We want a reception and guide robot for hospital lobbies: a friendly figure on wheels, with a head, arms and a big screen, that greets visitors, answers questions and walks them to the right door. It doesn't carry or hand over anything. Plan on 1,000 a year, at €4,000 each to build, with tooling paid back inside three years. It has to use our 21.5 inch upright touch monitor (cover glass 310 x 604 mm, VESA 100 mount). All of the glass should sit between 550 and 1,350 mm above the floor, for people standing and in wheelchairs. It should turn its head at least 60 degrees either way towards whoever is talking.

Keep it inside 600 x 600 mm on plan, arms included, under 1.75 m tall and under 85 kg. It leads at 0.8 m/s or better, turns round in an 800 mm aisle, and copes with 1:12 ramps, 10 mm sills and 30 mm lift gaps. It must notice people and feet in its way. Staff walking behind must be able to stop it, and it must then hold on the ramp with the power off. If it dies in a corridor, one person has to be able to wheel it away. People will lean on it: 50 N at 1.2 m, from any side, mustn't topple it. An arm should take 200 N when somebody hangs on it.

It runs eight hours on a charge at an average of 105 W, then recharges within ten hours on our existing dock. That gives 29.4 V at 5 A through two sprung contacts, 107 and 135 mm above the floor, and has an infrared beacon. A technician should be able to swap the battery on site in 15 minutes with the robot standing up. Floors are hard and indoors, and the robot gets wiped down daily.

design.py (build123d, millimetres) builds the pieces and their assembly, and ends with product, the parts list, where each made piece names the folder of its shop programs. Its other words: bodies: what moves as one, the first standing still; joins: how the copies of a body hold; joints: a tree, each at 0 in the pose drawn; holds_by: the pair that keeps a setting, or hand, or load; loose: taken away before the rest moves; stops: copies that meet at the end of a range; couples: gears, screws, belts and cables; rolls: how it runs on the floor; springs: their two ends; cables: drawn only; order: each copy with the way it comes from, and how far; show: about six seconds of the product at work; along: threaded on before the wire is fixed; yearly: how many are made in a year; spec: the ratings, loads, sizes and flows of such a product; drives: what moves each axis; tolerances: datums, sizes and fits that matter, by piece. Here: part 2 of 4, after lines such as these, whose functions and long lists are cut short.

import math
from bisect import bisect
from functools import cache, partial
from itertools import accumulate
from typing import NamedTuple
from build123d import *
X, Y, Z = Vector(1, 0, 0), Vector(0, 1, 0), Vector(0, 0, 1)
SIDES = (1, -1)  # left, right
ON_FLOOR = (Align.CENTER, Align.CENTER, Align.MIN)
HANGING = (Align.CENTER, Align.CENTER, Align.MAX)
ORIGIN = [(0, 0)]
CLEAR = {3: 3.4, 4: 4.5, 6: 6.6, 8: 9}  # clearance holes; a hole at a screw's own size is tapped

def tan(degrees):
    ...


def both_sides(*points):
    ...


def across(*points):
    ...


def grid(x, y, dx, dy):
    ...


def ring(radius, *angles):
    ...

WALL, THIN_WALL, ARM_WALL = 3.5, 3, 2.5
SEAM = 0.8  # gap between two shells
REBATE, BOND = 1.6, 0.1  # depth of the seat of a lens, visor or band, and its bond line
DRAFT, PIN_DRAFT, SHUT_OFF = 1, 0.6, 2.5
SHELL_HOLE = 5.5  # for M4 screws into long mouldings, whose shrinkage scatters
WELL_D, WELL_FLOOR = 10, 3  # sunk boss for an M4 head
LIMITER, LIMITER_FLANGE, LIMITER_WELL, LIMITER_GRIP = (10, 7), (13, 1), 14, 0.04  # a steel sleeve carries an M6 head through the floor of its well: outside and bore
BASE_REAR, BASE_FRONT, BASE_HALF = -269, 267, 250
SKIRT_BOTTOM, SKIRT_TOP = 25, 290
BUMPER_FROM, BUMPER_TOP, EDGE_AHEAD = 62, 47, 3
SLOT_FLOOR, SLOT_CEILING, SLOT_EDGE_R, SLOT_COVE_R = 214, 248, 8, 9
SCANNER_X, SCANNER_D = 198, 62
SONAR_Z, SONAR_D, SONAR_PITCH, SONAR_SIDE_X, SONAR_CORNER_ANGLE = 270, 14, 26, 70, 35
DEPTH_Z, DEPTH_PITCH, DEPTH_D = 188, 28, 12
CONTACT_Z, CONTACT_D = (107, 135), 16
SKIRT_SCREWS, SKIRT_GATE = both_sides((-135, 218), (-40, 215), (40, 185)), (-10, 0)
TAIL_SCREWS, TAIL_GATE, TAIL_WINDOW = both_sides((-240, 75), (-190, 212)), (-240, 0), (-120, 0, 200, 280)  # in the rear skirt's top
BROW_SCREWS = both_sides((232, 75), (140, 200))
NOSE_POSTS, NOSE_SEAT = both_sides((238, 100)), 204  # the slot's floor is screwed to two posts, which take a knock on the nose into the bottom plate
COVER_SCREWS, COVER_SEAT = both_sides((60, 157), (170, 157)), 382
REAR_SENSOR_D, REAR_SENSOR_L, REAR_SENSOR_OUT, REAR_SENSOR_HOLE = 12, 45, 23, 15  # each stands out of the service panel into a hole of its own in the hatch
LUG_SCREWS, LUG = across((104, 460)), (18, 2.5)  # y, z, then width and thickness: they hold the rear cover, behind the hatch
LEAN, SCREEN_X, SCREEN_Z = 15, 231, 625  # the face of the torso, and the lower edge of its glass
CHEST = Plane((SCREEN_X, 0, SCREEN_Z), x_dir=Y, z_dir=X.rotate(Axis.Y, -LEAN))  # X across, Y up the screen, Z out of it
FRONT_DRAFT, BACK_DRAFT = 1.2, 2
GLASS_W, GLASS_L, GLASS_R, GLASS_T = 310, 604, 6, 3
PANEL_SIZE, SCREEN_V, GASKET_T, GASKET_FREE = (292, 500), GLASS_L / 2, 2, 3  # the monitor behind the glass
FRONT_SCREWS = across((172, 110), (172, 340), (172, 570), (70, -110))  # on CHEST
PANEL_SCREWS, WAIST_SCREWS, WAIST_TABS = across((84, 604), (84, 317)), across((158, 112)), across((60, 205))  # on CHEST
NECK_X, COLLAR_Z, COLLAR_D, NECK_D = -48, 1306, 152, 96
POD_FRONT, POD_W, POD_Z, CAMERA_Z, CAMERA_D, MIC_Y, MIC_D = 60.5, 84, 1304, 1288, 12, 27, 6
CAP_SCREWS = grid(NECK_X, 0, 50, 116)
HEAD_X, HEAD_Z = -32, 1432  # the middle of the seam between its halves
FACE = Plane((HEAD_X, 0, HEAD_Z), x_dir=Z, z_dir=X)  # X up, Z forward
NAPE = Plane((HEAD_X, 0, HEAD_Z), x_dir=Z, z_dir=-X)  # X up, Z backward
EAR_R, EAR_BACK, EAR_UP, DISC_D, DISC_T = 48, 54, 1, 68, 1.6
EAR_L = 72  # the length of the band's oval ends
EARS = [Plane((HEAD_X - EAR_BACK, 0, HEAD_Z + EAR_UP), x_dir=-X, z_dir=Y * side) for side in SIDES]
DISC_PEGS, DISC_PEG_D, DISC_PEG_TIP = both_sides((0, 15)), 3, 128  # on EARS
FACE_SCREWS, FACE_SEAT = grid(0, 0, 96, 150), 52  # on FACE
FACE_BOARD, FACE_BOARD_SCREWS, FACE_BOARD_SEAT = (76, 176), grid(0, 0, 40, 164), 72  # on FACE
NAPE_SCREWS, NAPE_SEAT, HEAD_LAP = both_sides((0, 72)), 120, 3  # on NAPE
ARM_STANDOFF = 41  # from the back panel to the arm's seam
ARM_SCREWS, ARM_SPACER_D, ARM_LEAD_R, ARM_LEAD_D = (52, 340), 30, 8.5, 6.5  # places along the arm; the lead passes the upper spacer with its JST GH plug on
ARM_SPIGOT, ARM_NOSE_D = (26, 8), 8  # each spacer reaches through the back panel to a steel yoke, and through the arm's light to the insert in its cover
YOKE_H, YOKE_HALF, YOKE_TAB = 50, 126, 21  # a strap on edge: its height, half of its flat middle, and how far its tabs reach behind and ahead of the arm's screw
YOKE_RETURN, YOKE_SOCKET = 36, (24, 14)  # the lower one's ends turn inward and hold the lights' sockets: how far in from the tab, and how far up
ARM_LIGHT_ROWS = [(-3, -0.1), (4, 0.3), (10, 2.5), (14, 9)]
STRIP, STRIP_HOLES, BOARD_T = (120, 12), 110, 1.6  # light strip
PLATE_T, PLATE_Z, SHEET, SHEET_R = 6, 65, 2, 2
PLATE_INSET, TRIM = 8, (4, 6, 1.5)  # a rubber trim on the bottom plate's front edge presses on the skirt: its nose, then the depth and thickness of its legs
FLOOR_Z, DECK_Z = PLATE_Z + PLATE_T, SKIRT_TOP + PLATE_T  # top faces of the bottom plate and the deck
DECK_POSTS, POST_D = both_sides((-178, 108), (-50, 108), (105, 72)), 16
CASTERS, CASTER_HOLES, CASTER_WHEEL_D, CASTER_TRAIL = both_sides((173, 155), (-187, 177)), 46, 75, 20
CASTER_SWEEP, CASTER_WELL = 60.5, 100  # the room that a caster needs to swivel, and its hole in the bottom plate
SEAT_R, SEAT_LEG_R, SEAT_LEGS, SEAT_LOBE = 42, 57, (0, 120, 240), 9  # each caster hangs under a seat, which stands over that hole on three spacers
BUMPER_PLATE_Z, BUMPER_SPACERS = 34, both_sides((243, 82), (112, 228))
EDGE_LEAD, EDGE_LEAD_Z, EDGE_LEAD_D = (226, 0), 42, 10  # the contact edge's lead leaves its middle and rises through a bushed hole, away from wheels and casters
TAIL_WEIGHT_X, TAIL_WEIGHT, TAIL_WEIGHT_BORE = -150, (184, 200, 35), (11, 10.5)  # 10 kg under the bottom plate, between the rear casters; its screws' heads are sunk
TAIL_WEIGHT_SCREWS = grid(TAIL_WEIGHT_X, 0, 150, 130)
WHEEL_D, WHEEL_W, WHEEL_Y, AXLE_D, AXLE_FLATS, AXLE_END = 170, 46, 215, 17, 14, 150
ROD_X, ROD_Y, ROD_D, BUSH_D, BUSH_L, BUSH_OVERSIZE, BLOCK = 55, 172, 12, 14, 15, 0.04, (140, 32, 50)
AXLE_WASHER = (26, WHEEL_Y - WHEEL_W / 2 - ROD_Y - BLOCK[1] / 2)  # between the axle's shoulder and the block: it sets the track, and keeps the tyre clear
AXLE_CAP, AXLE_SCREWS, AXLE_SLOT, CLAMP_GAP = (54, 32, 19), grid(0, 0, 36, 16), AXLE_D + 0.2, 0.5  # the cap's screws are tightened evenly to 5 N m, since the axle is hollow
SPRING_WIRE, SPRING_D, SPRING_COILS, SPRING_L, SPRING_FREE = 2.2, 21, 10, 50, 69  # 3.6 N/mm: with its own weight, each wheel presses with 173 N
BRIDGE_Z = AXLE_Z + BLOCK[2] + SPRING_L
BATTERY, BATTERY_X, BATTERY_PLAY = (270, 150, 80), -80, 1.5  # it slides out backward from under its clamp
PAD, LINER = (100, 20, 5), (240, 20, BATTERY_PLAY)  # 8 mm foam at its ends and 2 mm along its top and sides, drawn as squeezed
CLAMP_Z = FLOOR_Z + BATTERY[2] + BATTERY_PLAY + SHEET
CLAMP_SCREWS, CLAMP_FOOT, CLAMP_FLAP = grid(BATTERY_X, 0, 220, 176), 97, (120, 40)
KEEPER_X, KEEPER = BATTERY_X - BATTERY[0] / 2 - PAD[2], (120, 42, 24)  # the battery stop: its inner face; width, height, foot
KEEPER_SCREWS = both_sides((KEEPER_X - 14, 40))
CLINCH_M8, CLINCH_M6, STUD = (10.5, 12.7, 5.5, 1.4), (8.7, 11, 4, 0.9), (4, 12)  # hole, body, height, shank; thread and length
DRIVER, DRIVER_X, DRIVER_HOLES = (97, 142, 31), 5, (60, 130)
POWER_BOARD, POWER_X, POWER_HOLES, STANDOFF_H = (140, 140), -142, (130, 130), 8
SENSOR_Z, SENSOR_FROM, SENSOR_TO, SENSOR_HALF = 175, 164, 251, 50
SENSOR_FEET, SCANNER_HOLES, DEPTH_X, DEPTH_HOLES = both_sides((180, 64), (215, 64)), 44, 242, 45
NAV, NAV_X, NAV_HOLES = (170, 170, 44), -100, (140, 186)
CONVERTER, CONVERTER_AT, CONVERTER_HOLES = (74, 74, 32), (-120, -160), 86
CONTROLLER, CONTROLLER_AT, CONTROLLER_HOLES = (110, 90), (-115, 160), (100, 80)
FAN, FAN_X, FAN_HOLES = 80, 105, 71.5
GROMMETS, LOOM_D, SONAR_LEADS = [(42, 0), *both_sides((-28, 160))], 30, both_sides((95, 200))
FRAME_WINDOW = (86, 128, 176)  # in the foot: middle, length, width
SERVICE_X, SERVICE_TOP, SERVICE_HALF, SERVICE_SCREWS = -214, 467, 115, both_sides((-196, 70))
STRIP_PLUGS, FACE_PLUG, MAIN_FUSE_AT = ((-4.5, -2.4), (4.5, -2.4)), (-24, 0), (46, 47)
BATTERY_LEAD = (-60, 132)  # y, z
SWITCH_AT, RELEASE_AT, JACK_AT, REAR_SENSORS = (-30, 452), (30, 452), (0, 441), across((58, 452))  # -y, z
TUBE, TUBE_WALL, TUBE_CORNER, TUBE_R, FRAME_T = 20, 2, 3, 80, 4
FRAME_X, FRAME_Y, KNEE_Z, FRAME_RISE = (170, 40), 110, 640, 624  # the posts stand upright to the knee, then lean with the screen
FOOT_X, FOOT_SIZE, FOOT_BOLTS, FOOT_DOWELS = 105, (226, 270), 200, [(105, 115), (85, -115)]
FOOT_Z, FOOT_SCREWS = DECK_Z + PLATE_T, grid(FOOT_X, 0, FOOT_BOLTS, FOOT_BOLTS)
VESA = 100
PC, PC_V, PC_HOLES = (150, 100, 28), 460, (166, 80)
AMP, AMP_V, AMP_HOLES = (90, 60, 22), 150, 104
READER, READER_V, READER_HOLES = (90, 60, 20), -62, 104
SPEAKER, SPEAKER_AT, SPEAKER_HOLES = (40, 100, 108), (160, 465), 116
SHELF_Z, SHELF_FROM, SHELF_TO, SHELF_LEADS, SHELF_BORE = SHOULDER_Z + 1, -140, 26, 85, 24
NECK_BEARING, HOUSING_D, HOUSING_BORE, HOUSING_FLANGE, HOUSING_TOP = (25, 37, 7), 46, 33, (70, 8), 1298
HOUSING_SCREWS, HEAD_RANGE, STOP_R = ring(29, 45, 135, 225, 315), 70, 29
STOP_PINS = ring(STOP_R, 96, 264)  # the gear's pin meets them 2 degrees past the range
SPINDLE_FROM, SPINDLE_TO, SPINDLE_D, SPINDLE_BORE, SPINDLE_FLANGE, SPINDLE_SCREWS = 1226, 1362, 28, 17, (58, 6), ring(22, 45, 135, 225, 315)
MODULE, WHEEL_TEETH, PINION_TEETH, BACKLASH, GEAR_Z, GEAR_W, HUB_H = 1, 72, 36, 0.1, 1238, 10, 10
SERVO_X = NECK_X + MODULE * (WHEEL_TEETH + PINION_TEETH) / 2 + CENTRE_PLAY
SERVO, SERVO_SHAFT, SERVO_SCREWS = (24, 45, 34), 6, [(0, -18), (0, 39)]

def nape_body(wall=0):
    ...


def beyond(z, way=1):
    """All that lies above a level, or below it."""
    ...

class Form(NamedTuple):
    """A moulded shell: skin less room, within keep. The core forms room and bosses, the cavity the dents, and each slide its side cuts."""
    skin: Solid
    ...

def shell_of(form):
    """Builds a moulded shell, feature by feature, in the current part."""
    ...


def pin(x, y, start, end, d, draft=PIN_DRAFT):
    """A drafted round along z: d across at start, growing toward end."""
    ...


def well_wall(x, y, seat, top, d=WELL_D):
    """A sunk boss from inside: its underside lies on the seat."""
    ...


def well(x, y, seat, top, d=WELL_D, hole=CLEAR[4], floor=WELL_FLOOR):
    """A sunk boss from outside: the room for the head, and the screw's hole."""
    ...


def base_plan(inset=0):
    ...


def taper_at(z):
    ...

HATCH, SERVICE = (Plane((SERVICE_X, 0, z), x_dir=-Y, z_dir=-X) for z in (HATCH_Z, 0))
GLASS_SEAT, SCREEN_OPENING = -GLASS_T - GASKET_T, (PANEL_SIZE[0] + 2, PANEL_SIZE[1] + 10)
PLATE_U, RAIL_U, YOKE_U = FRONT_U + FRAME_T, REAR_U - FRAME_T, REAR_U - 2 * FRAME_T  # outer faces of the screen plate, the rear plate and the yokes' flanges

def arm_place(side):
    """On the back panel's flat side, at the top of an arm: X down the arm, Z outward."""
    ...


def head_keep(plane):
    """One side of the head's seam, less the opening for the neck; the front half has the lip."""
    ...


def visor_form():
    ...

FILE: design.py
def make_visor():
    form = visor_form()
    with BuildPart() as visor:
        shell_of(form)
    return visor.part


def ear_region(gap=0):
    """The head band from the side: oval at the ears, and opening slightly toward the back for draft."""
    r = EAR_R - gap
    with BuildPart() as region:
        with BuildSketch(Plane.XZ):
            with Locations((EAR_UP, EAR_BACK - EAR_R + EAR_L)):
                Ellipse(r, EAR_L - gap)
                Polygon((-r, 0), (r, 0), (r + 250 * tan(SHUT_OFF), 250), (-r - 250 * tan(SHUT_OFF), 250), align=None)
        extrude(amount=300, both=True)
    return region.part


def head_back_form():
    bosses = [well_wall(x, y, NAPE_SEAT, 165) for x, y in NAPE_SCREWS]
    dents = [ear_region() - nape_body(REBATE), *(well(x, y, NAPE_SEAT, 165) for x, y in NAPE_SCREWS)]
    return Form(nape_body(), nape_body(WALL) + (nape_body(REBATE) & beyond(HEAD_LAP + SEAM, -1)), head_keep(NAPE), bosses, dents)


def make_head_back():
    form = head_back_form()
    with BuildPart() as back:
        shell_of(form)
    return back.part


def head_band_form():
    key_holes = [pin(x, y, NAPE_SEAT + 10, 170, WELL_D - 1, SHUT_OFF) for x, y in NAPE_SCREWS]
    seats = [(ear.location * pin(x, y, DISC_PEG_TIP - 4, DISC_PEG_TIP + 4, DISC_PEG_D + 0.3, 0)).transform_shape(NAPE.forward_transform) for ear in EARS for x, y in DISC_PEGS]
    return Form(nape_body(), nape_body(REBATE - BOND), ear_region(SEAM / 2), dents=key_holes, machined=seats)


def make_head_band():
    form = head_band_form()
    with BuildPart() as band:
        shell_of(form)
    return band.part


def ear_disc_form():
    skin, back = (nape_body(-out).transform_shape(NAPE.reverse_transform).transform_shape(EARS[0].forward_transform) for out in (BOND + DISC_T, BOND))
    pegs = [pin(x, y, DISC_PEG_TIP, 140, DISC_PEG_D) for x, y in DISC_PEGS]
    return Form(skin, back, beyond(100), pegs, [beyond(90) - pin(0, 0, 80, 300, DISC_D, 0)])


def make_ear_disc():
    form = ear_disc_form()
    with BuildPart() as disc:
        shell_of(form)
    return disc.part

# ---------------------------------------------------------------- chassis
def holes(points, d, plane=Plane.XY):
    """Through holes in the current part."""
    for x, y in points:
        add(Solid.make_cylinder(d / 2, 40, plane.shift_origin(plane.from_local_coords((x, y))).offset(-20)), mode=Mode.SUBTRACT)


def circles(points, d):
    """Holes in the current sketch."""
    for x, y in points:
        add(Pos(x, y) * Face(Wire.make_circle(d / 2)), mode=Mode.SUBTRACT)


def fold(*points, thickness=SHEET, radius=SHEET_R):
    """The section of a bent sheet along its middle line."""
    with BuildSketch() as section:
        with BuildLine():
            FilletPolyline(*points, radius=radius + thickness / 2)
        trace(line_width=thickness)
    return section.sketch


ROD_PLACES = both_sides((ROD_X, ROD_Y), (-ROD_X, ROD_Y))
CASTER_SCREWS = [hole for x, y in CASTERS for hole in grid(x, y, CASTER_HOLES, CASTER_HOLES)]
FAN_SCREWS = grid(FAN_X, 0, FAN_HOLES, FAN_HOLES)
NAV_SCREWS = grid(NAV_X, 0, *NAV_HOLES)
CONVERTER_SCREWS = [(CONVERTER_AT[0] + side * CONVERTER_HOLES / 2, CONVERTER_AT[1]) for side in SIDES]
CONTROLLER_POSTS, POWER_POSTS = grid(*CONTROLLER_AT, *CONTROLLER_HOLES), grid(POWER_X, 0, *POWER_HOLES)
DRIVER_SCREWS = grid(DRIVER_X, 0, *DRIVER_HOLES)
SCANNER_SCREWS, DEPTH_SCREWS = grid(SCANNER_X, 0, SCANNER_HOLES, SCANNER_HOLES), both_sides((DEPTH_X, DEPTH_HOLES / 2))
STANDOFF_D, DOWEL_D, DOWEL_SEAT, ROD_SEAT = 4.2, 5, 4.98, 8.5
SEATS = [Plane((x, y, 0), x_dir=(-math.copysign(1, x), -math.copysign(1, y), 0), z_dir=Z) for x, y in CASTERS]  # the first leg of each points inward
SEAT_SCREWS = [tuple(seat.from_local_coords(leg))[:2] for seat in SEATS for leg in ring(SEAT_LEG_R, *SEAT_LEGS)]


def make_bottom_plate():
    outline = base_plan(PLATE_INSET)
    with BuildPart() as plate:
        with BuildSketch():
            add(outline)
            for side in SIDES:
                with Locations((0, side * BASE_HALF)):
                    RectangleRounded(WHEEL_D + 20, 2 * (BASE_HALF - WHEEL_Y + WHEEL_W / 2 + 6), 6, mode=Mode.SUBTRACT)
                    RectangleRounded(AXLE_CAP[0] + 10, 2 * (BASE_HALF - AXLE_END + 14), 6, mode=Mode.SUBTRACT)
            with Locations((FAN_X + 28, 0)):  # air inlet
                with GridLocations(16, 1, 4, 1):
                    SlotOverall(90, 8, rotation=90, mode=Mode.SUBTRACT)
            circles(CASTERS, CASTER_WELL)
            circles(DECK_POSTS + NOSE_POSTS, CLEAR[6])
            circles(ROD_PLACES[:2], ROD_SEAT)  # a reamed hole locates each front rod; the rear one finds its place in a slot, led by the axle block
            with Locations(*ROD_PLACES[2:]):
                SlotOverall(ROD_SEAT + 1.2, ROD_SEAT + 0.2, mode=Mode.SUBTRACT)
            circles(SEAT_SCREWS + BUMPER_SPACERS + TAIL_WEIGHT_SCREWS, 6)
            circles(SENSOR_FEET + CLAMP_SCREWS + KEEPER_SCREWS, 4)
            circles(SCANNER_SCREWS + DEPTH_SCREWS, 10)  # a key reaches the sensors' screws
            circles([EDGE_LEAD], EDGE_LEAD_D)
        extrude(amount=PLATE_T)
    return plate.part


def make_caster_seat():
    with BuildPart() as seat:
        with BuildSketch() as outline:
            Circle(SEAT_R)
            with PolarLocations(SEAT_LEG_R / 2, len(SEAT_LEGS)):
                SlotCenterToCenter(SEAT_LEG_R, 2 * SEAT_LOBE)
            fillet([v for v in outline.vertices() if math.hypot(v.X, v.Y) < SEAT_R + 1 and abs(v.Y) > 1], 12)
            circles(ring(SEAT_LEG_R, *SEAT_LEGS), CLEAR[6])
            circles(ring(CASTER_HOLES / math.sqrt(2), 0, 90, 180, 270), 6)
        extrude(amount=PLATE_T)
    return seat.part


def make_deck():
    outline = base_plan(taper_at(SKIRT_TOP) + WALL + 2)
    with BuildPart() as deck:
        with BuildSketch():
            add(outline)
            with Locations((NAV_X - 15, 0)):
                RectangleRounded(110, 140, 12, mode=Mode.SUBTRACT)
            circles([(FAN_X, 0)], FAN - 4)
            circles(GROMMETS + SONAR_LEADS, LOOM_D)
            circles(DECK_POSTS, CLEAR[6])
            circles(COVER_SCREWS, CLEAR[4])
            circles(SKIRT_SCREWS + BROW_SCREWS + TAIL_SCREWS, SHELL_HOLE)
            circles([SKIRT_GATE, TAIL_GATE], 12)  # room for the gates' scars
            circles(KEEPER_SCREWS, 12)  # a key reaches the battery stop's screws
            circles(FOOT_SCREWS, CLINCH_M8[0])
            circles(FOOT_DOWELS, DOWEL_SEAT)
            circles(FAN_SCREWS + NAV_SCREWS + CONVERTER_SCREWS + SERVICE_SCREWS, 4)
            circles(CONTROLLER_POSTS, STANDOFF_D)
        extrude(amount=PLATE_T)
    return deck.part


def tapped_post(d, length, thread):
    """A round post with a tapped hole in each end."""
    with BuildPart() as post:
        Cylinder(d / 2, length, align=ON_FLOOR)
        chamfer(post.edges(), 0.5)
        for z, way in ((0, Z), (length, -Z)):
            add(Solid.make_cylinder(thread / 2, TAPPED[thread], Plane((0, 0, z), z_dir=way)), mode=Mode.SUBTRACT)
            add(Solid.make_cylinder(TAP_DRILL[thread] / 2, TAPPED[thread] + 4, Plane((0, 0, z), z_dir=way)), mode=Mode.SUBTRACT)
    return post.part


TAP_DRILL, TAPPED = {3: 2.5, 4: 3.3, 6: 5, 8: 6.8}, {4: 10, 6: 14}  # core sizes, and depths of blind threads
DECK_POST_L, COVER_POST_L, COVER_POST_D = SKIRT_TOP - FLOOR_Z, COVER_SEAT - DECK_Z, 12
NOSE_POST_L = NOSE_SEAT - FLOOR_Z
HEAD_POST_L, HEAD_POST_D = FACE_SEAT - FRAME_T + NAPE_SEAT, 10
SPACER_L, SPACER_D = PLATE_Z - BUMPER_PLATE_Z - FRAME_T, 12
CASTER_H = FLOOR_Z + SPACER_L  # the casters' seats stand on the same spacers as the bumper plate hangs from


def make_deck_post():
    return tapped_post(POST_D, DECK_POST_L, 6)


def make_nose_post():
    return tapped_post(POST_D, NOSE_POST_L, 6)


def make_cover_post():
    return tapped_post(COVER_POST_D, COVER_POST_L, 4)


def make_head_post():
    return tapped_post(HEAD_POST_D, HEAD_POST_L, 4)


def make_bumper_spacer():
    with BuildPart() as spacer:
        Cylinder(SPACER_D / 2, SPACER_L, align=ON_FLOOR)
        chamfer(spacer.edges(), 0.5)
        Hole(CLEAR[6] / 2)
    return spacer.part


ARM_SPACER_L = ARM_STANDOFF - ARM_LIGHT_ROWS[-1][0]


def make_arm_spacer():
    with BuildPart() as spacer:
        Cylinder(ARM_SPACER_D / 2, ARM_SPACER_L, align=ON_FLOOR)
        Cylinder(ARM_SPIGOT[0] / 2, ARM_SPIGOT[1], align=HANGING)
        Cylinder(ARM_NOSE_D / 2, ARM_STANDOFF, align=ON_FLOOR)
        for end, size in ((0, 0.5), (-1, 0.3)):
            chamfer(spacer.edges().filter_by(GeomType.CIRCLE).sort_by(Axis.Z)[end], size)
        Hole(CLEAR[4] / 2)
        with Locations((ARM_LEAD_R, 0)):
            Hole(ARM_LEAD_D / 2)
    return spacer.part


def make_bumper_plate():
    outer, inner = base_plan(9), base_plan(26)
    with BuildPart() as plate:
        with BuildSketch():
            add(outer)
            add(inner, mode=Mode.SUBTRACT)
            with Locations((WHEEL_D / 2 + 12, 0)):
                Rectangle(400, 600, align=(Align.MIN, Align.CENTER), mode=Mode.INTERSECT)
            circles(CASTERS[:2], 2 * CASTER_SWEEP)
            with Locations(*BUMPER_SPACERS):
                Circle(10)
            circles(BUMPER_SPACERS, CLEAR[6])
        extrude(amount=FRAME_T)
    return plate.part


def make_contact_edge():
    ahead = lambda inset: Pos(EDGE_AHEAD, 0) * base_plan(inset)
    outer, inner, groove = ahead(-2.5), base_plan(13), base_plan(9)
    contact, cushion = ahead(-0.5) - ahead(1), ahead(2.5) - base_plan(6)  # its contacts close after 1.5 mm, before the skirt touches
    with BuildPart() as edge:
        extrude(Plane.XY.offset(SKIRT_BOTTOM) * outer, BUMPER_TOP - SKIRT_BOTTOM - SEAM)
        fillet(edge.edges().filter_by(Plane.XY), 4)
        extrude(inner, BUMPER_TOP, mode=Mode.SUBTRACT)
        extrude(Plane.XY.offset(BUMPER_PLATE_Z) * groove, FRAME_T, mode=Mode.SUBTRACT)
        for chamber in (contact, cushion):
            extrude(Plane.XY.offset(SKIRT_BOTTOM + 4) * chamber, 13, mode=Mode.SUBTRACT)
        split(bisect_by=Plane.YZ.offset(BUMPER_FROM + 2))
        with BuildSketch():  # its ends are mitred inside, clear of the tyres
            ends = both_sides((BUMPER_FROM, BASE_HALF - 7), (WHEEL_D / 2 + 12, BASE_HALF - 13.5))
            Polygon(*(ends[k] for k in (0, 1, 3, 2)), align=None)
        extrude(amount=BUMPER_TOP, mode=Mode.SUBTRACT)
    return edge.part


def make_tail_weight():
    length, width, height = TAIL_WEIGHT
    with BuildPart() as weight:
        with BuildSketch():
            with Locations((TAIL_WEIGHT_X, 0)):
                RectangleRounded(length, width, 8)
            circles(TAIL_WEIGHT_SCREWS, CLEAR[6])
            circles(CLAMP_SCREWS[2:] + KEEPER_SCREWS, 8)  # room for the ends of the bracket screws
        extrude(amount=height)
        with Locations(*TAIL_WEIGHT_SCREWS):
            Cylinder(TAIL_WEIGHT_BORE[0] / 2, TAIL_WEIGHT_BORE[1], align=ON_FLOOR, mode=Mode.SUBTRACT)
    return weight.part


def make_edge_trim():
    nose, depth, leg = TRIM
    outer, inner, groove = (base_plan(PLATE_INSET + step) for step in (-nose, depth, 0))
    with BuildPart() as trim:
        extrude(Plane.XY.offset(-leg) * outer, PLATE_T + 2 * leg)
        fillet(trim.edges().filter_by(Plane.XY), 3)
        extrude(inner, 2 * PLATE_T, both=True, mode=Mode.SUBTRACT)
        extrude(groove, PLATE_T, mode=Mode.SUBTRACT)
        split(bisect_by=Plane.YZ.offset(WHEEL_D / 2 + 15))
    return trim.part


def make_axle_block():
    with BuildPart() as block:
        Box(*BLOCK, align=ON_FLOOR)
        Box(AXLE_SLOT, BLOCK[1], AXLE_FLATS, mode=Mode.SUBTRACT)
        with Locations(*across((ROD_X, 0))):
            Hole(BUSH_D / 2)
        chamfer(block.edges().filter_by(GeomType.CIRCLE), 0.5)
        with Locations(*AXLE_SCREWS):
            Cylinder(3, TAPPED[6], align=ON_FLOOR, mode=Mode.SUBTRACT)
            Cylinder(TAP_DRILL[6] / 2, TAPPED[6] + 4, align=ON_FLOOR, mode=Mode.SUBTRACT)
    return block.part


def make_axle_cap():
    with BuildPart() as cap:
        Box(*AXLE_CAP, align=HANGING)
        Box(AXLE_SLOT, AXLE_CAP[1], AXLE_FLATS - 2 * CLAMP_GAP, mode=Mode.SUBTRACT)
        with Locations(*AXLE_SCREWS):
            Hole(CLEAR[6] / 2)
    return cap.part


def make_axle_washer():
    with BuildPart() as washer:
        Cylinder(AXLE_WASHER[0] / 2, AXLE_WASHER[1], align=ON_FLOOR)
        with BuildSketch():  # it passes over the axle's flats
            Circle(AXLE_D / 2 + 0.15)
            Rectangle(AXLE_WASHER[0], AXLE_FLATS + 0.3, mode=Mode.INTERSECT)
        extrude(amount=AXLE_WASHER[1], mode=Mode.SUBTRACT)
    return washer.part


ROD_L, ROD_FIT, ROD_STUD, ROD_RELIEF = BRIDGE_Z - FLOOR_Z, 0.06, 18, (6.2, 2.5)
ROD_PILOT, TOMMY_D, TOMMY_AT = (ROD_SEAT - 0.04, PLATE_T - ROD_RELIEF[1]), 4.5, ROD_L - 12  # a bar in the cross hole holds it while its foot is tightened


def make_guide_rod():
    with BuildPart() as rod:
        Cylinder((ROD_D - ROD_FIT) / 2, ROD_L, align=ON_FLOOR)
        with Locations((0, 0, -ROD_STUD)):
            Cylinder(4, ROD_L + 2 * ROD_STUD, align=ON_FLOOR)
        rims = rod.edges().filter_by(GeomType.CIRCLE)
        chamfer([e for e in rims if abs(e.center().Z - ROD_L / 2) > ROD_L / 2 + 1 or e.radius > 5 and e.center().Z > 1], 0.6)
        for z, (d, length) in ((ROD_L, ROD_RELIEF), (-PLATE_T, ROD_RELIEF), (-ROD_PILOT[1], ROD_PILOT)):  # two thread reliefs, and the pilot
            with Locations((0, 0, z)):
                Cylinder(5, length, align=ON_FLOOR, mode=Mode.SUBTRACT)
                Cylinder(d / 2, length, align=ON_FLOOR)
        with Locations((0, 0, TOMMY_AT)):
            Cylinder(TOMMY_D / 2, ROD_D + 2, rotation=(90, 0, 0), mode=Mode.SUBTRACT)
    return rod.part


def sleeve(outside, bore, length):
    with BuildPart() as part:
        Cylinder(outside / 2, length, align=ON_FLOOR)
        Hole(bore / 2)
    return part.part


def make_spring():
    return sleeve(SPRING_D, SPRING_D - 2 * SPRING_WIRE, SPRING_L)


def make_spring_bridge():
    with BuildPart() as bridge:
        with BuildSketch():
            RectangleRounded(BLOCK[0], BLOCK[1] - 2, 8)
            circles(across((ROD_X, 0)), 8.4)
            circles([(0, 0)], 8)
        extrude(amount=PLATE_T)
    return bridge.part


STOP_PAD, STOP_HEAD, STOP_THREAD = (12, 3), (13, 5.5), 55  # the bump stop is set with a feeler gauge, the robot standing on a level floor, and locked
STOP_SHANK = STOP_PAD[1] + STOP_HEAD[1]


def make_bump_stop():
    with BuildPart() as stop:
        Cylinder(STOP_PAD[0] / 2, STOP_PAD[1], align=ON_FLOOR)
        with BuildSketch(Plane.XY.offset(STOP_PAD[1])):
            RegularPolygon(STOP_HEAD[0] / 2, 6, major_radius=False)
        extrude(amount=STOP_HEAD[1])
        with Locations((0, 0, STOP_SHANK)):
            Cylinder(4, STOP_THREAD, align=ON_FLOOR)
    return stop.part


def make_battery_clamp():
    half, end, top = BATTERY[1] / 2 + BATTERY_PLAY + SHEET / 2, BATTERY[0] / 2, CLAMP_Z - FLOOR_Z - SHEET / 2
    hat = fold((-CLAMP_FOOT, 1), (-half, 1), (-half, top), (half, top), (half, 1), (CLAMP_FOOT, 1))
    flap = fold((end - 10, top), (end + PAD[2] + SHEET / 2, top), (end + PAD[2] + SHEET / 2, top - CLAMP_FLAP[1]))
    with BuildPart() as clamp:
        extrude(Plane.YZ.offset(BATTERY_X) * hat, end, both=True)
        extrude(Plane.XZ * Pos(BATTERY_X, 0) * flap, CLAMP_FLAP[0] / 2, both=True)
        holes(CLAMP_SCREWS, CLEAR[4])
        holes(DRIVER_SCREWS, STUD[0], Plane.XY.offset(top))
        holes(POWER_POSTS, STANDOFF_D, Plane.XY.offset(top))
    return clamp.part


def make_battery_stop():
    width, height, foot = KEEPER
    angle = fold((KEEPER_X - foot, SHEET / 2), (KEEPER_X - SHEET / 2, SHEET / 2), (KEEPER_X - SHEET / 2, height))
    with BuildPart() as stop:
        extrude(Plane.XZ * angle, width / 2, both=True)
        holes(KEEPER_SCREWS, CLEAR[4])
    return stop.part


def make_sensor_bracket():
    half, top = SENSOR_HALF - SHEET / 2, SENSOR_Z - FLOOR_Z - SHEET / 2
    hat = fold((-72, 1), (-half, 1), (-half, top), (half, top), (half, 1), (72, 1))
    with BuildPart() as bracket:
        extrude(Plane.YZ.offset(SENSOR_FROM) * hat, SENSOR_TO - SENSOR_FROM, dir=X)
        holes(SENSOR_FEET, CLEAR[4])
        holes(SCANNER_SCREWS + DEPTH_SCREWS, CLEAR[3], Plane.XY.offset(top))
    return bracket.part


SWITCH_D, JACK_D = 19, 8


def make_service_panel():
    middle, foot = SERVICE_X + FRAME_T / 2, DECK_Z + FRAME_T / 2
    angle = fold((SERVICE_X + 28, foot), (middle, foot), (middle, SERVICE_TOP), thickness=FRAME_T, radius=FRAME_T)
    with BuildPart() as panel:
        extrude(Plane.XZ * angle, SERVICE_HALF, both=True)
        holes(SERVICE_SCREWS, CLEAR[4], Plane.XY.offset(DECK_Z))
        holes([SWITCH_AT, RELEASE_AT], SWITCH_D + 0.3, SERVICE)
        holes([JACK_AT], JACK_D + 0.3, SERVICE)
        holes(REAR_SENSORS, REAR_SENSOR_D + 0.3, SERVICE)
        holes(LUG_SCREWS, 4, SERVICE)
        with BuildSketch(SERVICE):
            with Locations((0, 372)):
                RectangleRounded(180, 104, 12)
        extrude(amount=-FRAME_T, mode=Mode.SUBTRACT)
    return panel.part


CONTACT_HEAD, CONTACT_STUD, CONTACT_RELIEF, CONTACT_NUT = 2.5, 17, (4.6, 2), (6, 10, 5.2)
TERMINAL_AT = -WALL - CONTACT_NUT[2]  # between two nuts, so that the shell's creep can't loosen it


def make_charging_contact():
    with BuildPart() as contact:
        Cylinder(CONTACT_D / 2, CONTACT_HEAD, align=ON_FLOOR)
        Cylinder(3, CONTACT_STUD, align=HANGING)
        chamfer(contact.edges().sort_by(Axis.Z)[-1], 1)
        chamfer(contact.edges().sort_by(Axis.Z)[0], 0.7)
        Cylinder(4, CONTACT_RELIEF[1], align=HANGING, mode=Mode.SUBTRACT)  # thread relief
        Cylinder(CONTACT_RELIEF[0] / 2, CONTACT_RELIEF[1], align=HANGING)
    return contact.part


# ---------------------------------------------------------------- torso frame
POST_UPRIGHT = KNEE_Z - FOOT_Z
VESA_SCREWS, PC_SCREWS = grid(0, SCREEN_V, VESA, VESA), grid(0, PC_V, *PC_HOLES)  # VESA 100
AMP_SCREWS, READER_SCREWS = across((AMP_HOLES / 2, AMP_V)), across((READER_HOLES / 2, READER_V))
SPEAKER_SCREWS = across(*((SPEAKER_AT[0], SPEAKER_AT[1] + side * SPEAKER_HOLES / 2) for side in SIDES))
NECK_SCREWS, NECK_PINS = ([(NECK_X + x, y) for x, y in points] for points in (HOUSING_SCREWS, STOP_PINS))
SERVO_EARS = [(SERVO_X + x, y) for x, y in SERVO_SCREWS]
PIN_D, PIN_SEAT, PIN_L = 6, 5.98, 16


def make_frame_post():
    with BuildPart() as post:
        with BuildLine(Plane.XZ):
            FilletPolyline((0, 0), (0, POST_UPRIGHT), (-FRAME_RISE * math.sin(math.radians(LEAN)), POST_UPRIGHT + FRAME_RISE * math.cos(math.radians(LEAN))), radius=TUBE_R)
        with BuildSketch():
            RectangleRounded(TUBE, TUBE, TUBE_CORNER)
            RectangleRounded(TUBE - 2 * TUBE_WALL, TUBE - 2 * TUBE_WALL, TUBE_CORNER - TUBE_WALL, mode=Mode.SUBTRACT)
        sweep()
    return post.part


def make_frame_foot():
    with BuildPart() as foot:
        with BuildSketch():
            with Locations((FOOT_X, 0)):
                RectangleRounded(*FOOT_SIZE, 25)
            with Locations((FRAME_WINDOW[0], 0)):
                RectangleRounded(*FRAME_WINDOW[1:], 10, mode=Mode.SUBTRACT)
            circles(FOOT_SCREWS, CLEAR[8])
            circles(FOOT_DOWELS[:1], DOWEL_D + 0.4)
            with Locations(FOOT_DOWELS[1]):
                SlotOverall(9, DOWEL_D + 0.4, rotation=90, mode=Mode.SUBTRACT)
        extrude(amount=PLATE_T)
    return foot.part


def make_screen_plate():
    rail, wing = FRAME_Y + TUBE / 2 + 4, FRONT_SCREWS[0][0] + 10
    wings = [point for low, high in ((96, 124), (326, 420), (510, 584)) for point in ((rail, low), (wing, low), (wing, high), (rail, high))]
    mirrored = lambda half: [*half, *((-x, y) for x, y in half[::-1])]
    with BuildPart() as plate:
        with BuildSketch() as outline:
            Polygon(*mirrored([(86, -124), (86, 10), (rail, 48), *wings[:-1]]), align=None)
            Polygon(*mirrored([(68, -44), (68, 20), (92, 46), (92, 136)]), align=None, mode=Mode.SUBTRACT)
            fillet(outline.vertices(), 8)
            for x, y, width, length in ((0, 201, 184, 70), (0, SCREEN_V, 184, 70), (0, 466, 144, 198), (148, 373, 40, 40), (-148, 373, 40, 40)):
                with Locations((x, y)):
                    RectangleRounded(width, length, 8, mode=Mode.SUBTRACT)
            circles(VESA_SCREWS, CLEAR[4])
            circles(FRONT_SCREWS, SHELL_HOLE)
            circles(PC_SCREWS + AMP_SCREWS + READER_SCREWS + SPEAKER_SCREWS, 4)
        extrude(amount=FRAME_T)
    return plate.part


def make_rear_plate():
    bars = sorted({v for _, v in PANEL_SCREWS + WAIST_TABS})
    with BuildPart() as plate:
        with BuildSketch():
            with Locations((0, (bars[0] + bars[-1]) / 2)):
                RectangleRounded(2 * FRAME_Y + 8, bars[-1] - bars[0] + 30, 8)
            for low, high in zip(bars, bars[1:]):
                with Locations((0, (low + high) / 2)):
                    RectangleRounded(2 * FRAME_Y - 26, high - low - 30, 8, mode=Mode.SUBTRACT)
            circles(PANEL_SCREWS, CLINCH_M6[0])
            circles(WAIST_TABS, 4)
        extrude(amount=FRAME_T)
    return plate.part


YOKES = [Plane(CHEST.from_local_coords((0, v, YOKE_U)), x_dir=Y, z_dir=CHEST.z_dir) for _, v in PANEL_SCREWS[::2]]  # on their rear faces: X across, Y up, Z forward


def yoke_tab(k):
    """The outer face of a yoke's left tab, at the arm's screw: X forward, Z inward."""
    screw = YOKES[k].to_local_coords(arm_place(1).from_local_coords((ARM_SCREWS[k], 0, -ARM_SPIGOT[1])))
    return Plane(screw, x_dir=Z.rotate(Axis.Y, BACK_DRAFT), z_dir=-X.rotate(Axis.Y, BACK_DRAFT))


def socket_seat(side):
    """On the front of one of the lower yoke's returned ends."""
    x, y, z = yoke_tab(1).from_local_coords((YOKE_TAB + FRAME_T, 0, YOKE_SOCKET[0]))
    return Plane((side * x, y + YOKE_SOCKET[1], z), x_dir=Y, z_dir=Z.rotate(Axis.Y, side * BACK_DRAFT))

def arm_yoke(k, with_sockets=False):
    """Carries both arms: its middle lies on the rear plate, and a spacer stands on each tab."""
    tab, middle = yoke_tab(k), FRAME_T / 2
    ends = [(YOKE_TAB + middle, middle), (YOKE_TAB + middle, YOKE_RETURN)] if with_sockets else [(ARM_SPIGOT[0] / 2 + 2, middle)]
    half = [(YOKE_HALF, middle), *((p.X, p.Z) for p in (tab.from_local_coords((ahead, 0, inward)) for ahead, inward in ((-YOKE_TAB, middle), *ends)))]
    strap = fold(*((-x, z) for x, z in half[::-1]), *half, thickness=FRAME_T, radius=FRAME_T)
    lead = YOKES[k].to_local_coords(arm_place(1).from_local_coords((ARM_SCREWS[k] + ARM_LEAD_R, 0, -ARM_SPIGOT[1])))
    with BuildPart() as yoke:
        extrude(Plane.XZ * strap, YOKE_H / 2, both=True)
        holes(ORIGIN, CLEAR[4], tab)
        if with_sockets:
            holes(ORIGIN, JACK_D + 0.3, socket_seat(1))
        else:
            holes([tuple(tab.to_local_coords(lead))[:2]], ARM_LEAD_D, tab)
        holes([(PANEL_SCREWS[0][0], 0)], LIMITER[1])
        split(bisect_by=Plane.YZ)
        mirror(about=Plane.YZ)
    return yoke.part


def make_upper_arm_yoke():
    return arm_yoke(0)


def make_lower_arm_yoke():
    return arm_yoke(1, with_sockets=True)


def make_neck_shelf():
    half = FRAME_Y + (TUBE + FRAME_T) / 2
    channel = fold((-half, -40), (-half, -FRAME_T / 2), (half, -FRAME_T / 2), (half, -40), thickness=FRAME_T, radius=FRAME_T)
    with BuildPart() as shelf:
        extrude(Plane.YZ.offset(SHELF_FROM) * channel, SHELF_TO - SHELF_FROM, dir=X)
        holes([(NECK_X, 0)], HOUSING_D + 0.4)
        holes([(SERVO_X, 0)], 12)
        holes(both_sides((0, SHELF_LEADS)), SHELF_BORE)  # bushed; the leads of the camera, microphones and servo pass with their plugs on
        holes(NECK_PINS, CLEAR[PIN_D])
        holes(NECK_SCREWS + CAP_SCREWS, 4)
        holes(SERVO_EARS, 3)
    return shelf.part


def make_waist_bracket():
    (x0, y0), (x1, y1) = WAIST_SCREWS[0], WAIST_TABS[0]
    half = [(x0 + 9, y0 - 10), (x0 + 9, y0 + 10), (x1 + 14, y1 + 10)]
    with BuildPart() as bracket:
        with BuildSketch() as outline:
            Polygon(*half, *((-x, y) for x, y in half[::-1]), align=None)
            fillet(outline.vertices(), 5)
            with Locations((0, (y0 + y1) / 2 - 3)):
                RectangleRounded(150, 60, 10, mode=Mode.SUBTRACT)
            circles(WAIST_SCREWS + WAIST_TABS, CLEAR[4])
        extrude(amount=SHEET)
    return bracket.part


# ---------------------------------------------------------------- neck
HOUSING_FROM = SHELF_Z - FRAME_T
HOUSING_SEAT, SPINDLE_SEAT = NECK_BEARING[1] - 0.01, NECK_BEARING[0] - 0.02  # the outer rings are a light press fit, and the spindle slides through the inner ones
GEAR_HUB_D, PINION_HUB_D, FLAT, FLAT_W = 42, 18, 0.8, 8
GEAR_BORE, GEAR_COLLAR, PINION_BORE = NECK_BEARING[0] + 0.02, SPINDLE_D, SERVO_SHAFT + 0.03
SET_SCREW_Z = GEAR_Z - HUB_H / 2
FLAT_AT = SET_SCREW_Z - SPINDLE_FROM


def make_neck_housing():
    width, length = NECK_BEARING[2], HOUSING_TOP - HOUSING_FROM
    with BuildPart() as housing:
        Cylinder(HOUSING_D / 2, length, align=ON_FLOOR)
        with Locations((0, 0, FRAME_T)):
            Cylinder(HOUSING_FLANGE[0] / 2, HOUSING_FLANGE[1], align=ON_FLOOR)
        Hole(HOUSING_BORE / 2)
        for z in (0, length - width):  # seats of the two 6805 bearings
            with Locations((0, 0, z)):
                Cylinder(HOUSING_SEAT / 2, width, align=ON_FLOOR, mode=Mode.SUBTRACT)
        rims = housing.edges().filter_by(GeomType.CIRCLE).group_by(Axis.Z)
        chamfer(rims[0] + rims[-1], 0.5)
        holes(HOUSING_SCREWS, CLEAR[4])
        holes(STOP_PINS, PIN_SEAT)
    return housing.part


def make_neck_spindle():
    length, seat = SPINDLE_TO - SPINDLE_FROM, HOUSING_TOP - SPINDLE_FROM
    with BuildPart() as spindle:
        Cylinder(SPINDLE_SEAT / 2, length, align=ON_FLOOR)
        with Locations((0, 0, length)):
            Cylinder(SPINDLE_D / 2, length - seat, align=HANGING)
            Cylinder(SPINDLE_FLANGE[0] / 2, SPINDLE_FLANGE[1], align=HANGING)
        chamfer(spindle.edges().filter_by(GeomType.CIRCLE).sort_by(Axis.Z)[0], 0.8)
        Hole(SPINDLE_BORE / 2)
        holes(SPINDLE_SCREWS, 4, Plane.XY.offset(length))
        with Locations((FLAT - NECK_BEARING[0] / 2, 0, FLAT_AT)):  # for the gear's set screw; its lower shoulder keeps the head from being lifted out
            Box(5, 20, FLAT_W, align=(Align.MAX, Align.CENTER, Align.CENTER), mode=Mode.SUBTRACT)
    return spindle.part


def involute_teeth(teeth):
    """A spur gear's outline, pressure angle 20 degrees, with a tooth on +x."""
    pitch, alpha = MODULE * teeth / 2, math.radians(20)
    base, root, tip = pitch * math.cos(alpha), pitch - 1.25 * MODULE, pitch + MODULE
    involute = lambda r: math.tan(a := math.acos(min(base / r, 1))) - a
    half = lambda r: (math.pi * MODULE / 2 - BACKLASH) / (2 * pitch) + involute(pitch) - involute(r)
    edges = []
    for k in range(teeth):
        at = lambda r, side, k=k: (r * math.cos(a := 2 * math.pi * k / teeth + side * half(r)), r * math.sin(a))
        edges += [Edge.make_three_point_arc(at(root, -1), at(pitch, -1), at(tip, -1)), Edge.make_line(at(tip, -1), at(tip, 1)),
                  Edge.make_three_point_arc(at(tip, 1), at(pitch, 1), at(root, 1)), Edge.make_line(at(root, 1), at(root, -1, k + 1))]
    return Face(Wire(edges))


def spur_gear(teeth, hub, bore, set_screw, collar=0):
    outline = involute_teeth(teeth)
    with BuildPart() as gear:
        extrude(outline, GEAR_W, dir=Z)
        Cylinder(hub / 2, HUB_H, align=HANGING)
        if collar:  # bears on the lower bearing's inner ring
            Cylinder(collar / 2, HOUSING_FROM - GEAR_Z, align=ON_FLOOR)
            holes(ring(STOP_R, 180), PIN_SEAT)
        with Locations((0, 0, HOUSING_FROM - GEAR_Z if collar else GEAR_W)):
            CounterSinkHole(bore / 2, bore / 2 + 0.3, counter_sink_angle=90)
        add(Solid.make_cylinder(set_screw / 2, hub, Plane((0, 0, -HUB_H / 2), z_dir=-X)), mode=Mode.SUBTRACT)
    return gear.part


def make_neck_gear():
    return spur_gear(WHEEL_TEETH, GEAR_HUB_D, GEAR_BORE, 6, GEAR_COLLAR)


def make_neck_pinion():
    return spur_gear(PINION_TEETH, PINION_HUB_D, PINION_BORE, 4)


def make_head_bracket():
    """Both halves of the head are set from its one upright plate: the front directly, the back over two posts."""
    front, foot = HEAD_X + FACE_SEAT - FRAME_T / 2, SPINDLE_TO + FRAME_T / 2
    angle = fold((NECK_X - SPINDLE_FLANGE[0] / 2, foot), (front, foot), (front, HEAD_Z), thickness=FRAME_T, radius=FRAME_T)
    up, wide = FACE_SCREWS[0]
    with BuildPart() as bracket:
        extrude(Plane.XZ * angle, 35, both=True)
        with BuildSketch(FACE.offset(FACE_SEAT)):
            RectangleRounded(2 * up + 16, 2 * wide + 18, 7)
        extrude(amount=-FRAME_T)
        with BuildSketch(FACE.offset(FACE_SEAT)):
            RectangleRounded(70, 120, 10)
        extrude(amount=-FRAME_T, mode=Mode.SUBTRACT)
        holes(FACE_SCREWS + NAPE_SCREWS, CLEAR[4], FACE.offset(FACE_SEAT))
        holes(SPINDLE_SCREWS, CLEAR[4], Plane((NECK_X, 0, foot)))
        holes([(NECK_X, 0)], SPINDLE_BORE + 1, Plane.XY.offset(foot))
    return bracket.part


# ---------------------------------------------------------------- circuit boards, bare
def bare_board(size, mounts, pegs=()):
    with BuildPart() as board:
        with BuildSketch():
            Rectangle(*size)
            circles(mounts, 3.2)
            circles(pegs, 2.4)
        extrude(amount=BOARD_T)
    return board.part


def make_power_board():
    return bare_board(POWER_BOARD, grid(0, 0, *POWER_HOLES), [MAIN_FUSE_AT])


def make_controller_board():
    return bare_board(CONTROLLER, grid(0, 0, *CONTROLLER_HOLES))


def make_face_board():
    return bare_board(FACE_BOARD, FACE_BOARD_SCREWS)


def make_light_strip():
    return bare_board(STRIP, across((STRIP_HOLES / 2, 0)))


# ---------------------------------------------------------------- bought units
EAR_T = 3  # mounting ears of the boxed units
STATOR_D, ROTOR_D, HUB_BEARING, HUB_BRAKE = 112, 132, (17, 35, 10), (66, 49, 14)  # 6003; the brake lies in the stator's outer recess


def make_hub_stator():
    inboard = WHEEL_Y - AXLE_END
    with BuildPart() as stator:
        with BuildSketch(Plane.XY.offset(-12)):
            Circle(STATOR_D / 2)
            with PolarLocations(STATOR_D / 2 - 9, 27):  # slots of the winding
                Rectangle(14, 5, mode=Mode.SUBTRACT)
        extrude(amount=24)
        for z, align in ((3, ON_FLOOR), (-3, HANGING)):
            with Locations((0, 0, z)):
                Cylinder(34, 9, align=align, mode=Mode.SUBTRACT)
        with Locations((0, 0, 18)):
            Cylinder(AXLE_D / 2, inboard + 18, align=HANGING)
        with Locations(*((0, side * (AXLE_FLATS / 2 + 2), -inboard) for side in SIDES)):
            Box(AXLE_D, 4, 42, align=ON_FLOOR, mode=Mode.SUBTRACT)
        with Locations((0, 0, -inboard)):  # the leads' way
            Cylinder(5, inboard - 12, align=ON_FLOOR, mode=Mode.SUBTRACT)
    return stator.part


def make_hub_rotor():
    half, seat, gap = WHEEL_W / 2 - 1, HUB_BEARING[1] / 2, STATOR_D / 2 + 0.7
    with BuildPart() as rotor:
        with BuildSketch(Plane.XZ):
            Polygon((0, half), (ROTOR_D / 2, half), (ROTOR_D / 2, -half), (10, -half), (10, -18), (seat, -18), (seat, -8), (seat + 4, -8), (seat + 6, -18), (gap, -18),
                    (gap, 18), (seat + 6, 18), (seat + 4, 8), (seat, 8), (seat, 18), (10, 18), (10, 19), (0, 19), align=None)
        revolve(axis=Axis.Z)
    return rotor.part


def make_tyre():
    with BuildPart() as tyre:
        Cylinder(WHEEL_D / 2, WHEEL_W)
        fillet(tyre.edges().filter_by(GeomType.CIRCLE), 9)
        Hole(ROTOR_D / 2)
    return tyre.part


CASTER_PLATE_T, CASTER_W = 2.5, 24


def make_caster_plate():
    with BuildPart() as plate:
        with BuildSketch():
            RectangleRounded(CASTER_HOLES + 14, CASTER_HOLES + 14, 6)
            circles(grid(0, 0, CASTER_HOLES, CASTER_HOLES), CLEAR[6])
        extrude(amount=-CASTER_PLATE_T)
        Cylinder(22, 6, align=HANGING)
        Cylinder(4, 12, align=HANGING)
        with Locations((0, 0, -11.1)):
            Cylinder(7, 1.5, align=HANGING)
    return plate.part


def make_caster_fork():
    axle = CASTER_WHEEL_D / 2 - CASTER_H
    with BuildPart() as fork:
        with BuildSketch(Plane.XZ):
            Polygon((18, -9), (-26, -9), (-CASTER_TRAIL - 9, axle - 8), (-CASTER_TRAIL + 7, axle - 8), (18, -20), align=None)
        extrude(amount=CASTER_W / 2 + 3, both=True)
        with Locations((0, 0, -11)):
            Box(100, CASTER_W + 2, 60, align=HANGING, mode=Mode.SUBTRACT)
        with Locations((0, 0, -6.05)):
            Cylinder(22, 4, align=HANGING)
        Hole(4.05)
        with Locations((-CASTER_TRAIL, 0, axle)):
            Cylinder(4, CASTER_W + 8, rotation=(90, 0, 0))
    return fork.part


def make_caster_wheel():
    with BuildPart() as wheel:
        Cylinder(CASTER_WHEEL_D / 2, CASTER_W)
        fillet(wheel.edges().filter_by(GeomType.CIRCLE), 4)
        Cylinder(9, CASTER_W + 1.6)
        Hole(4.05)
    return wheel.part


# Keyed sockets: the side of its unit that each is in, and its place along that side.
SOCKET, DRIVER_BODY = (12, 9, 5), (DRIVER[0], DRIVER[1] - 24, DRIVER[2])
DRIVER_PORTS = {"supply": (-X, -34), "bus": (-X, 44), "left": (Y, 20), "right": (-Y, 20)}
NAV_PORTS = {"supply": (X, 60), "controller": (X, 35), "scanner": (X, 10), "depth camera": (X, -10), "network": (X, -45)}
CONVERTER_PORTS, READER_PORTS, SERVO_PORTS, SPEAKER_PORTS = {"in": (Y, 20), "out": (Y, -25)}, {"data": (Y, 0)}, {"bus": (Y, 0)}, {"lower": (Y, 0), "upper": (-Y, 0)}
PC_PORTS = {"supply": (Y, 60), "reader": (Y, 36), "touch": (Y, 14), "picture": (Y, -14), "sound": (Y, -36), "network": (Y, -60),
            "left microphone": (-Y, 50), "right microphone": (-Y, -50), "camera": (-Y, -25)}
MONITOR_PORTS = {"touch": (14, 20), "picture": (-14, 20), "supply": (0, -16)}
AMP_PORTS = {"supply": (Y, -20), "in": (-Y, -8), "left": (-Y, 30), "right": (-Y, -30)}


def socket_plane(size, side, along):
    x, y = (side.X * size[0] / 2, along) if side.X else (along, side.Y * size[1] / 2)
    return Plane((x, y, size[2] / 2 - 1), x_dir=Z.cross(side), z_dir=side)


def socket(plane):
    """A keyed socket, sunk into the current part."""
    width, height, depth = SOCKET
    corners = [(-width / 2, -height / 2), (width / 2, -height / 2), (width / 2, height / 2 - 2), (width / 2 - 2, height / 2), (-width / 2, height / 2)]
    add(Solid.extrude(Face(Wire.make_polygon([plane.from_local_coords(p) for p in corners])), -plane.z_dir * depth), mode=Mode.SUBTRACT)


def case(size, ears, mounts, ports, fins=0, hole=CLEAR[4]):
    """A boxed unit on a flange with screw holes."""
    with BuildPart() as unit:
        with BuildSketch():
            RectangleRounded(*size[:2], 4)
        extrude(amount=size[2])
        with BuildSketch():
            RectangleRounded(*ears, 4)
            circles(mounts, hole)
        extrude(amount=EAR_T)
        if fins:
            with Locations((0, 0, size[2])):
                with GridLocations(size[0] / (fins + 1), 1, fins, 1):
                    Box(size[0] / (fins + 1) / 2, size[1], 6, align=HANGING, mode=Mode.SUBTRACT)
        for port in ports.values():
            socket(socket_plane(size, *port))
    return unit.part


def make_battery():
    with BuildPart() as battery:
        Box(*BATTERY, align=ON_FLOOR)
        fillet(battery.edges(), 5)
        add(Solid.make_cylinder(7, 5, Plane((-BATTERY[0] / 2, BATTERY_LEAD[0], BATTERY_LEAD[1] - FLOOR_Z), z_dir=-X)))  # gland of its lead
    return battery.part


def foam_strip(size):
    with BuildPart() as strip:
        Box(*size, align=ON_FLOOR)
    return strip.part


def make_motor_driver():
    return case(DRIVER_BODY, DRIVER[:2], grid(0, 0, *DRIVER_HOLES), DRIVER_PORTS, 7)


def make_navigation_computer():
    return case(NAV, (NAV[0], NAV_HOLES[1] + 12), grid(0, 0, *NAV_HOLES), NAV_PORTS, 13)


def make_converter():
    return case(CONVERTER, (CONVERTER_HOLES + 12, 24), across((CONVERTER_HOLES / 2, 0)), CONVERTER_PORTS, 7)


def make_screen_computer():
    return case(PC, (PC_HOLES[0] + 12, PC[1]), grid(0, 0, *PC_HOLES), PC_PORTS, 11)


def make_amplifier():
    return case(AMP, (AMP_HOLES + 12, 24), across((AMP_HOLES / 2, 0)), AMP_PORTS, 5)


def make_card_reader():
    return case(READER, (READER_HOLES + 12, 24), across((READER_HOLES / 2, 0)), READER_PORTS)


def make_speaker():
    box = case(SPEAKER, (20, SPEAKER_HOLES + 12), both_sides((0, SPEAKER_HOLES / 2)), SPEAKER_PORTS)
    with BuildPart() as speaker:
        add(box)
        add(Solid.make_cone(26, 8, 10, Plane((SPEAKER[0] / 2, 0, SPEAKER[2] - 32), z_dir=-X)), mode=Mode.SUBTRACT)
    return speaker.part


def make_fan():
    with BuildPart() as fan:
        with BuildSketch():
            RectangleRounded(FAN, FAN, 4)
            circles([(0, 0)], FAN - 4)
            circles(grid(0, 0, FAN_HOLES, FAN_HOLES), CLEAR[4])
            Circle(16)
        extrude(amount=25)
        for size in ((FAN - 2, 4, 3), (4, FAN - 2, 3)):
            Box(*size, align=ON_FLOOR)
        with Locations((0, 0, 14)):
            with PolarLocations(25, 7):
                Box(22, 18, 1.2, rotation=(35, 0, 0))
    return fan.part


def make_grommet():
    r, rim = LOOM_D / 2, LOOM_D / 2 + 3
    with BuildPart() as grommet:
        with BuildSketch(Plane.XZ):
            Polygon((r - 3, -2), (rim, -2), (rim, 0), (r, 0), (r, PLATE_T), (rim, PLATE_T), (rim, PLATE_T + 2), (r - 3, PLATE_T + 2), align=None)
        revolve(axis=Axis.Z)
    return grommet.part


TIE = (TUBE + 7.5, TUBE + 3.5)  # round a post and its leads


def make_cable_tie():
    with BuildPart() as tie:
        with BuildSketch():
            RectangleRounded(TIE[0] + 2.4, TIE[1] + 2.4, 3.2)
            RectangleRounded(*TIE, 2, mode=Mode.SUBTRACT)
        extrude(amount=4.8)
    return tie.part


def cable_bush(bore, wall=2):
    with BuildPart() as bush:
        Cylinder(bore / 2 + 1.5 * wall, wall, align=ON_FLOOR)
        Cylinder(bore / 2, 10, align=HANGING)
        Hole(bore / 2 - wall)
    return bush.part


def make_laser_scanner():
    with BuildPart() as scanner:
        with BuildSketch():
            RectangleRounded(60, 60, 6)
        extrude(amount=SLOT_FLOOR - SENSOR_Z - 5)
        Cylinder(SCANNER_D / 2 - 1, SLOT_CEILING - SENSOR_Z - 2, align=ON_FLOOR)
        with GridLocations(SCANNER_HOLES, SCANNER_HOLES, 2, 2):
            Cylinder(1.5, 8, align=ON_FLOOR, mode=Mode.SUBTRACT)
    return scanner.part


def make_depth_camera():
    with BuildPart() as camera:
        Box(24, 90, 2 * (DEPTH_Z - SENSOR_Z), align=ON_FLOOR)
        fillet(camera.edges().filter_by(Axis.X), 8)
        with Locations(*((12, k * DEPTH_PITCH, DEPTH_Z - SENSOR_Z) for k in (-1, 0, 1))):
            Cylinder(DEPTH_D / 2 + 1, 7, rotation=(0, 90, 0))
        with Locations(*both_sides((0, DEPTH_HOLES / 2))):
            Cylinder(1.5, 8, align=ON_FLOOR, mode=Mode.SUBTRACT)
    return camera.part


def make_sonar():
    with BuildPart() as sonar:
        with Locations(*((side * SONAR_PITCH / 2, 0, -0.3) for side in SIDES)):
            Cylinder(SONAR_D / 2 - 0.05, 11, align=HANGING)
        with Locations((0, 0, -11.3)):
            Box(44, 20, BOARD_T, align=HANGING)
            Box(10, 6, 7, align=HANGING)  # keyed socket
    return sonar.part


def make_touchscreen():
    with BuildPart() as screen:
        with BuildSketch():
            RectangleRounded(GLASS_W, GLASS_L, GLASS_R)
        extrude(amount=-GLASS_T)
        with BuildSketch():
            RectangleRounded(*PANEL_SIZE, 4)
        extrude(amount=PLATE_U + 2)
        with BuildSketch():  # mounting pad
            RectangleRounded(VESA + 20, VESA + 20, 8)
        extrude(amount=PLATE_U)
        with Locations((0, 0, PLATE_U)):
            with GridLocations(VESA, VESA, 2, 2):
                Cylinder(2, 9, align=ON_FLOOR, mode=Mode.SUBTRACT)
        for x, y in MONITOR_PORTS.values():
            socket(Plane((x, y, PLATE_U), x_dir=X, z_dir=-Z))
    return screen.part


def make_screen_gasket():
    with BuildPart() as gasket:
        with BuildSketch():
            RectangleRounded(GLASS_W - 1, GLASS_L - 1, GLASS_R)
            RectangleRounded(SCREEN_OPENING[0] + 2, GLASS_L - 14, 2, mode=Mode.SUBTRACT)
        extrude(amount=GASKET_FREE)
    return gasket.part


def make_camera():
    with BuildPart() as camera:
        Cylinder(CAMERA_D / 2 - 0.05, 12, align=HANGING)
        with Locations((0, 0, -12)):
            Box(32, 18, 4, align=HANGING)
    return camera.part


def make_microphone():
    with BuildPart() as microphone:
        Cylinder(MIC_D / 2 - 0.05, 5, align=HANGING)
    return microphone.part


def make_servo_case():
    box = case(SERVO, (12, SERVO_SCREWS[1][1] - SERVO_SCREWS[0][1] + 9), both_sides((0, (SERVO_SCREWS[1][1] - SERVO_SCREWS[0][1]) / 2)), SERVO_PORTS, hole=CLEAR[3])
    with BuildPart() as servo:
        add(box.moved(Pos(0, (SERVO_SCREWS[0][1] + SERVO_SCREWS[1][1]) / 2)))
        Cylinder(SERVO_SHAFT / 2 + 0.05, 14, align=ON_FLOOR, mode=Mode.SUBTRACT)
    return servo.part


def make_servo_output():
    reach = SHELF_Z - GEAR_Z + HUB_H
    with BuildPart() as shaft:
        with Locations((0, 0, -reach)):
            Cylinder(SERVO_SHAFT / 2, reach + 13.9, align=ON_FLOOR)
        with Locations((0.5 - SERVO_SHAFT / 2, 0, -reach)):
            Box(2, 6, 22, align=(Align.MAX, Align.CENTER, Align.MIN), mode=Mode.SUBTRACT)
    return shaft.part


def make_stop_button():
    with BuildPart() as button:
        with Locations((0, 0, 14)):
            Cylinder(20, 11, align=ON_FLOOR)
        fillet(button.edges().sort_by(Axis.Z)[-1], 7)
        Cylinder(14.5, 14, align=ON_FLOOR)
        Cylinder(11, 38, align=HANGING)
    return button.part


def panel_part(thread, rim, height, depth):
    """A switch or socket that a nut holds in a panel."""
    with BuildPart() as part:
        Cylinder(rim / 2, height, align=ON_FLOOR)
        Cylinder(thread / 2, depth, align=HANGING)
    return part.part


def make_rear_sensor():
    with BuildPart() as sensor:
        Cylinder(REAR_SENSOR_D / 2, REAR_SENSOR_L, align=HANGING)
        chamfer(sensor.edges().filter_by(GeomType.CIRCLE), 0.6)
        Cylinder(4.5, 0.5, align=HANGING, mode=Mode.SUBTRACT)  # its window
    return sensor.part


def make_charge_jack():
    body = panel_part(JACK_D, 10, 2, 13)
    with BuildPart() as jack:
        add(body)
        with Locations((0, 0, 2)):
            Hole(2.8, 9)
            Cylinder(1, 9, align=HANGING)
    return jack.part


def make_ring_terminal():
    with BuildPart() as terminal:
        with BuildSketch():
            Circle(6)
            Rectangle(20, 6, align=(Align.MIN, Align.CENTER))
            circles([(0, 0)], 6.4)
        extrude(amount=1)
    return terminal.part


# ---------------------------------------------------------------- standard parts
@cache
def cap_screw(d, length):
    """ISO 4762."""
    head, key = {3: (5.5, 2.5), 4: (7, 3), 6: (10, 5), 8: (13, 6)}[d]
    with BuildPart() as screw:
        Cylinder(head / 2, d, align=ON_FLOOR)
        Cylinder(d / 2, length, align=HANGING)
        with BuildSketch(Plane.XY.offset(d)):
            RegularPolygon(key / 2, 6, major_radius=False)
        extrude(amount=-d / 2, mode=Mode.SUBTRACT)
    return screw.part


@cache
def button_screw(d, length):
    """ISO 7380."""
    head, height, key = {4: (7.6, 2.2, 2.5), 6: (10.5, 3.3, 4)}[d]
    with BuildPart() as screw:
        Cone(head / 2, head / 4, height, align=ON_FLOOR)
        Cylinder(d / 2, length, align=HANGING)
        with BuildSketch(Plane.XY.offset(height)):
            RegularPolygon(key / 2, 6, major_radius=False)
        extrude(amount=-height / 2, mode=Mode.SUBTRACT)
    return screw.part


@cache
def tapping_screw(length):
    with BuildPart() as screw:
        Cylinder(2.75, 2.4, align=ON_FLOOR)
        fillet(screw.edges().sort_by(Axis.Z)[-1], 1)
        Cylinder(1.45, length - 2.3, align=HANGING)
        with Locations((0, 0, -length)):
            Cone(0.3, 1.45, 2.3, align=ON_FLOOR)
    return screw.part


@cache
def nut(d, flats, height):
    with BuildPart() as part:
        with BuildSketch():
            RegularPolygon(flats / 2, 6, major_radius=False)
            circles([(0, 0)], d)
        extrude(amount=height)
    return part.part


@cache
def peg(d, length):
    """A dowel, magnet or stud."""
    with BuildPart() as part:
        Cylinder(d / 2, length, align=ON_FLOOR)
    return part.part


def clinch_nut(d, hole, body, height, shank):
    with BuildPart() as part:
        Cylinder(body / 2, height, align=ON_FLOOR)
        Cylinder(hole / 2, shank, align=HANGING)
        Cylinder(d / 2, 4 * height, mode=Mode.SUBTRACT)
    return part.part
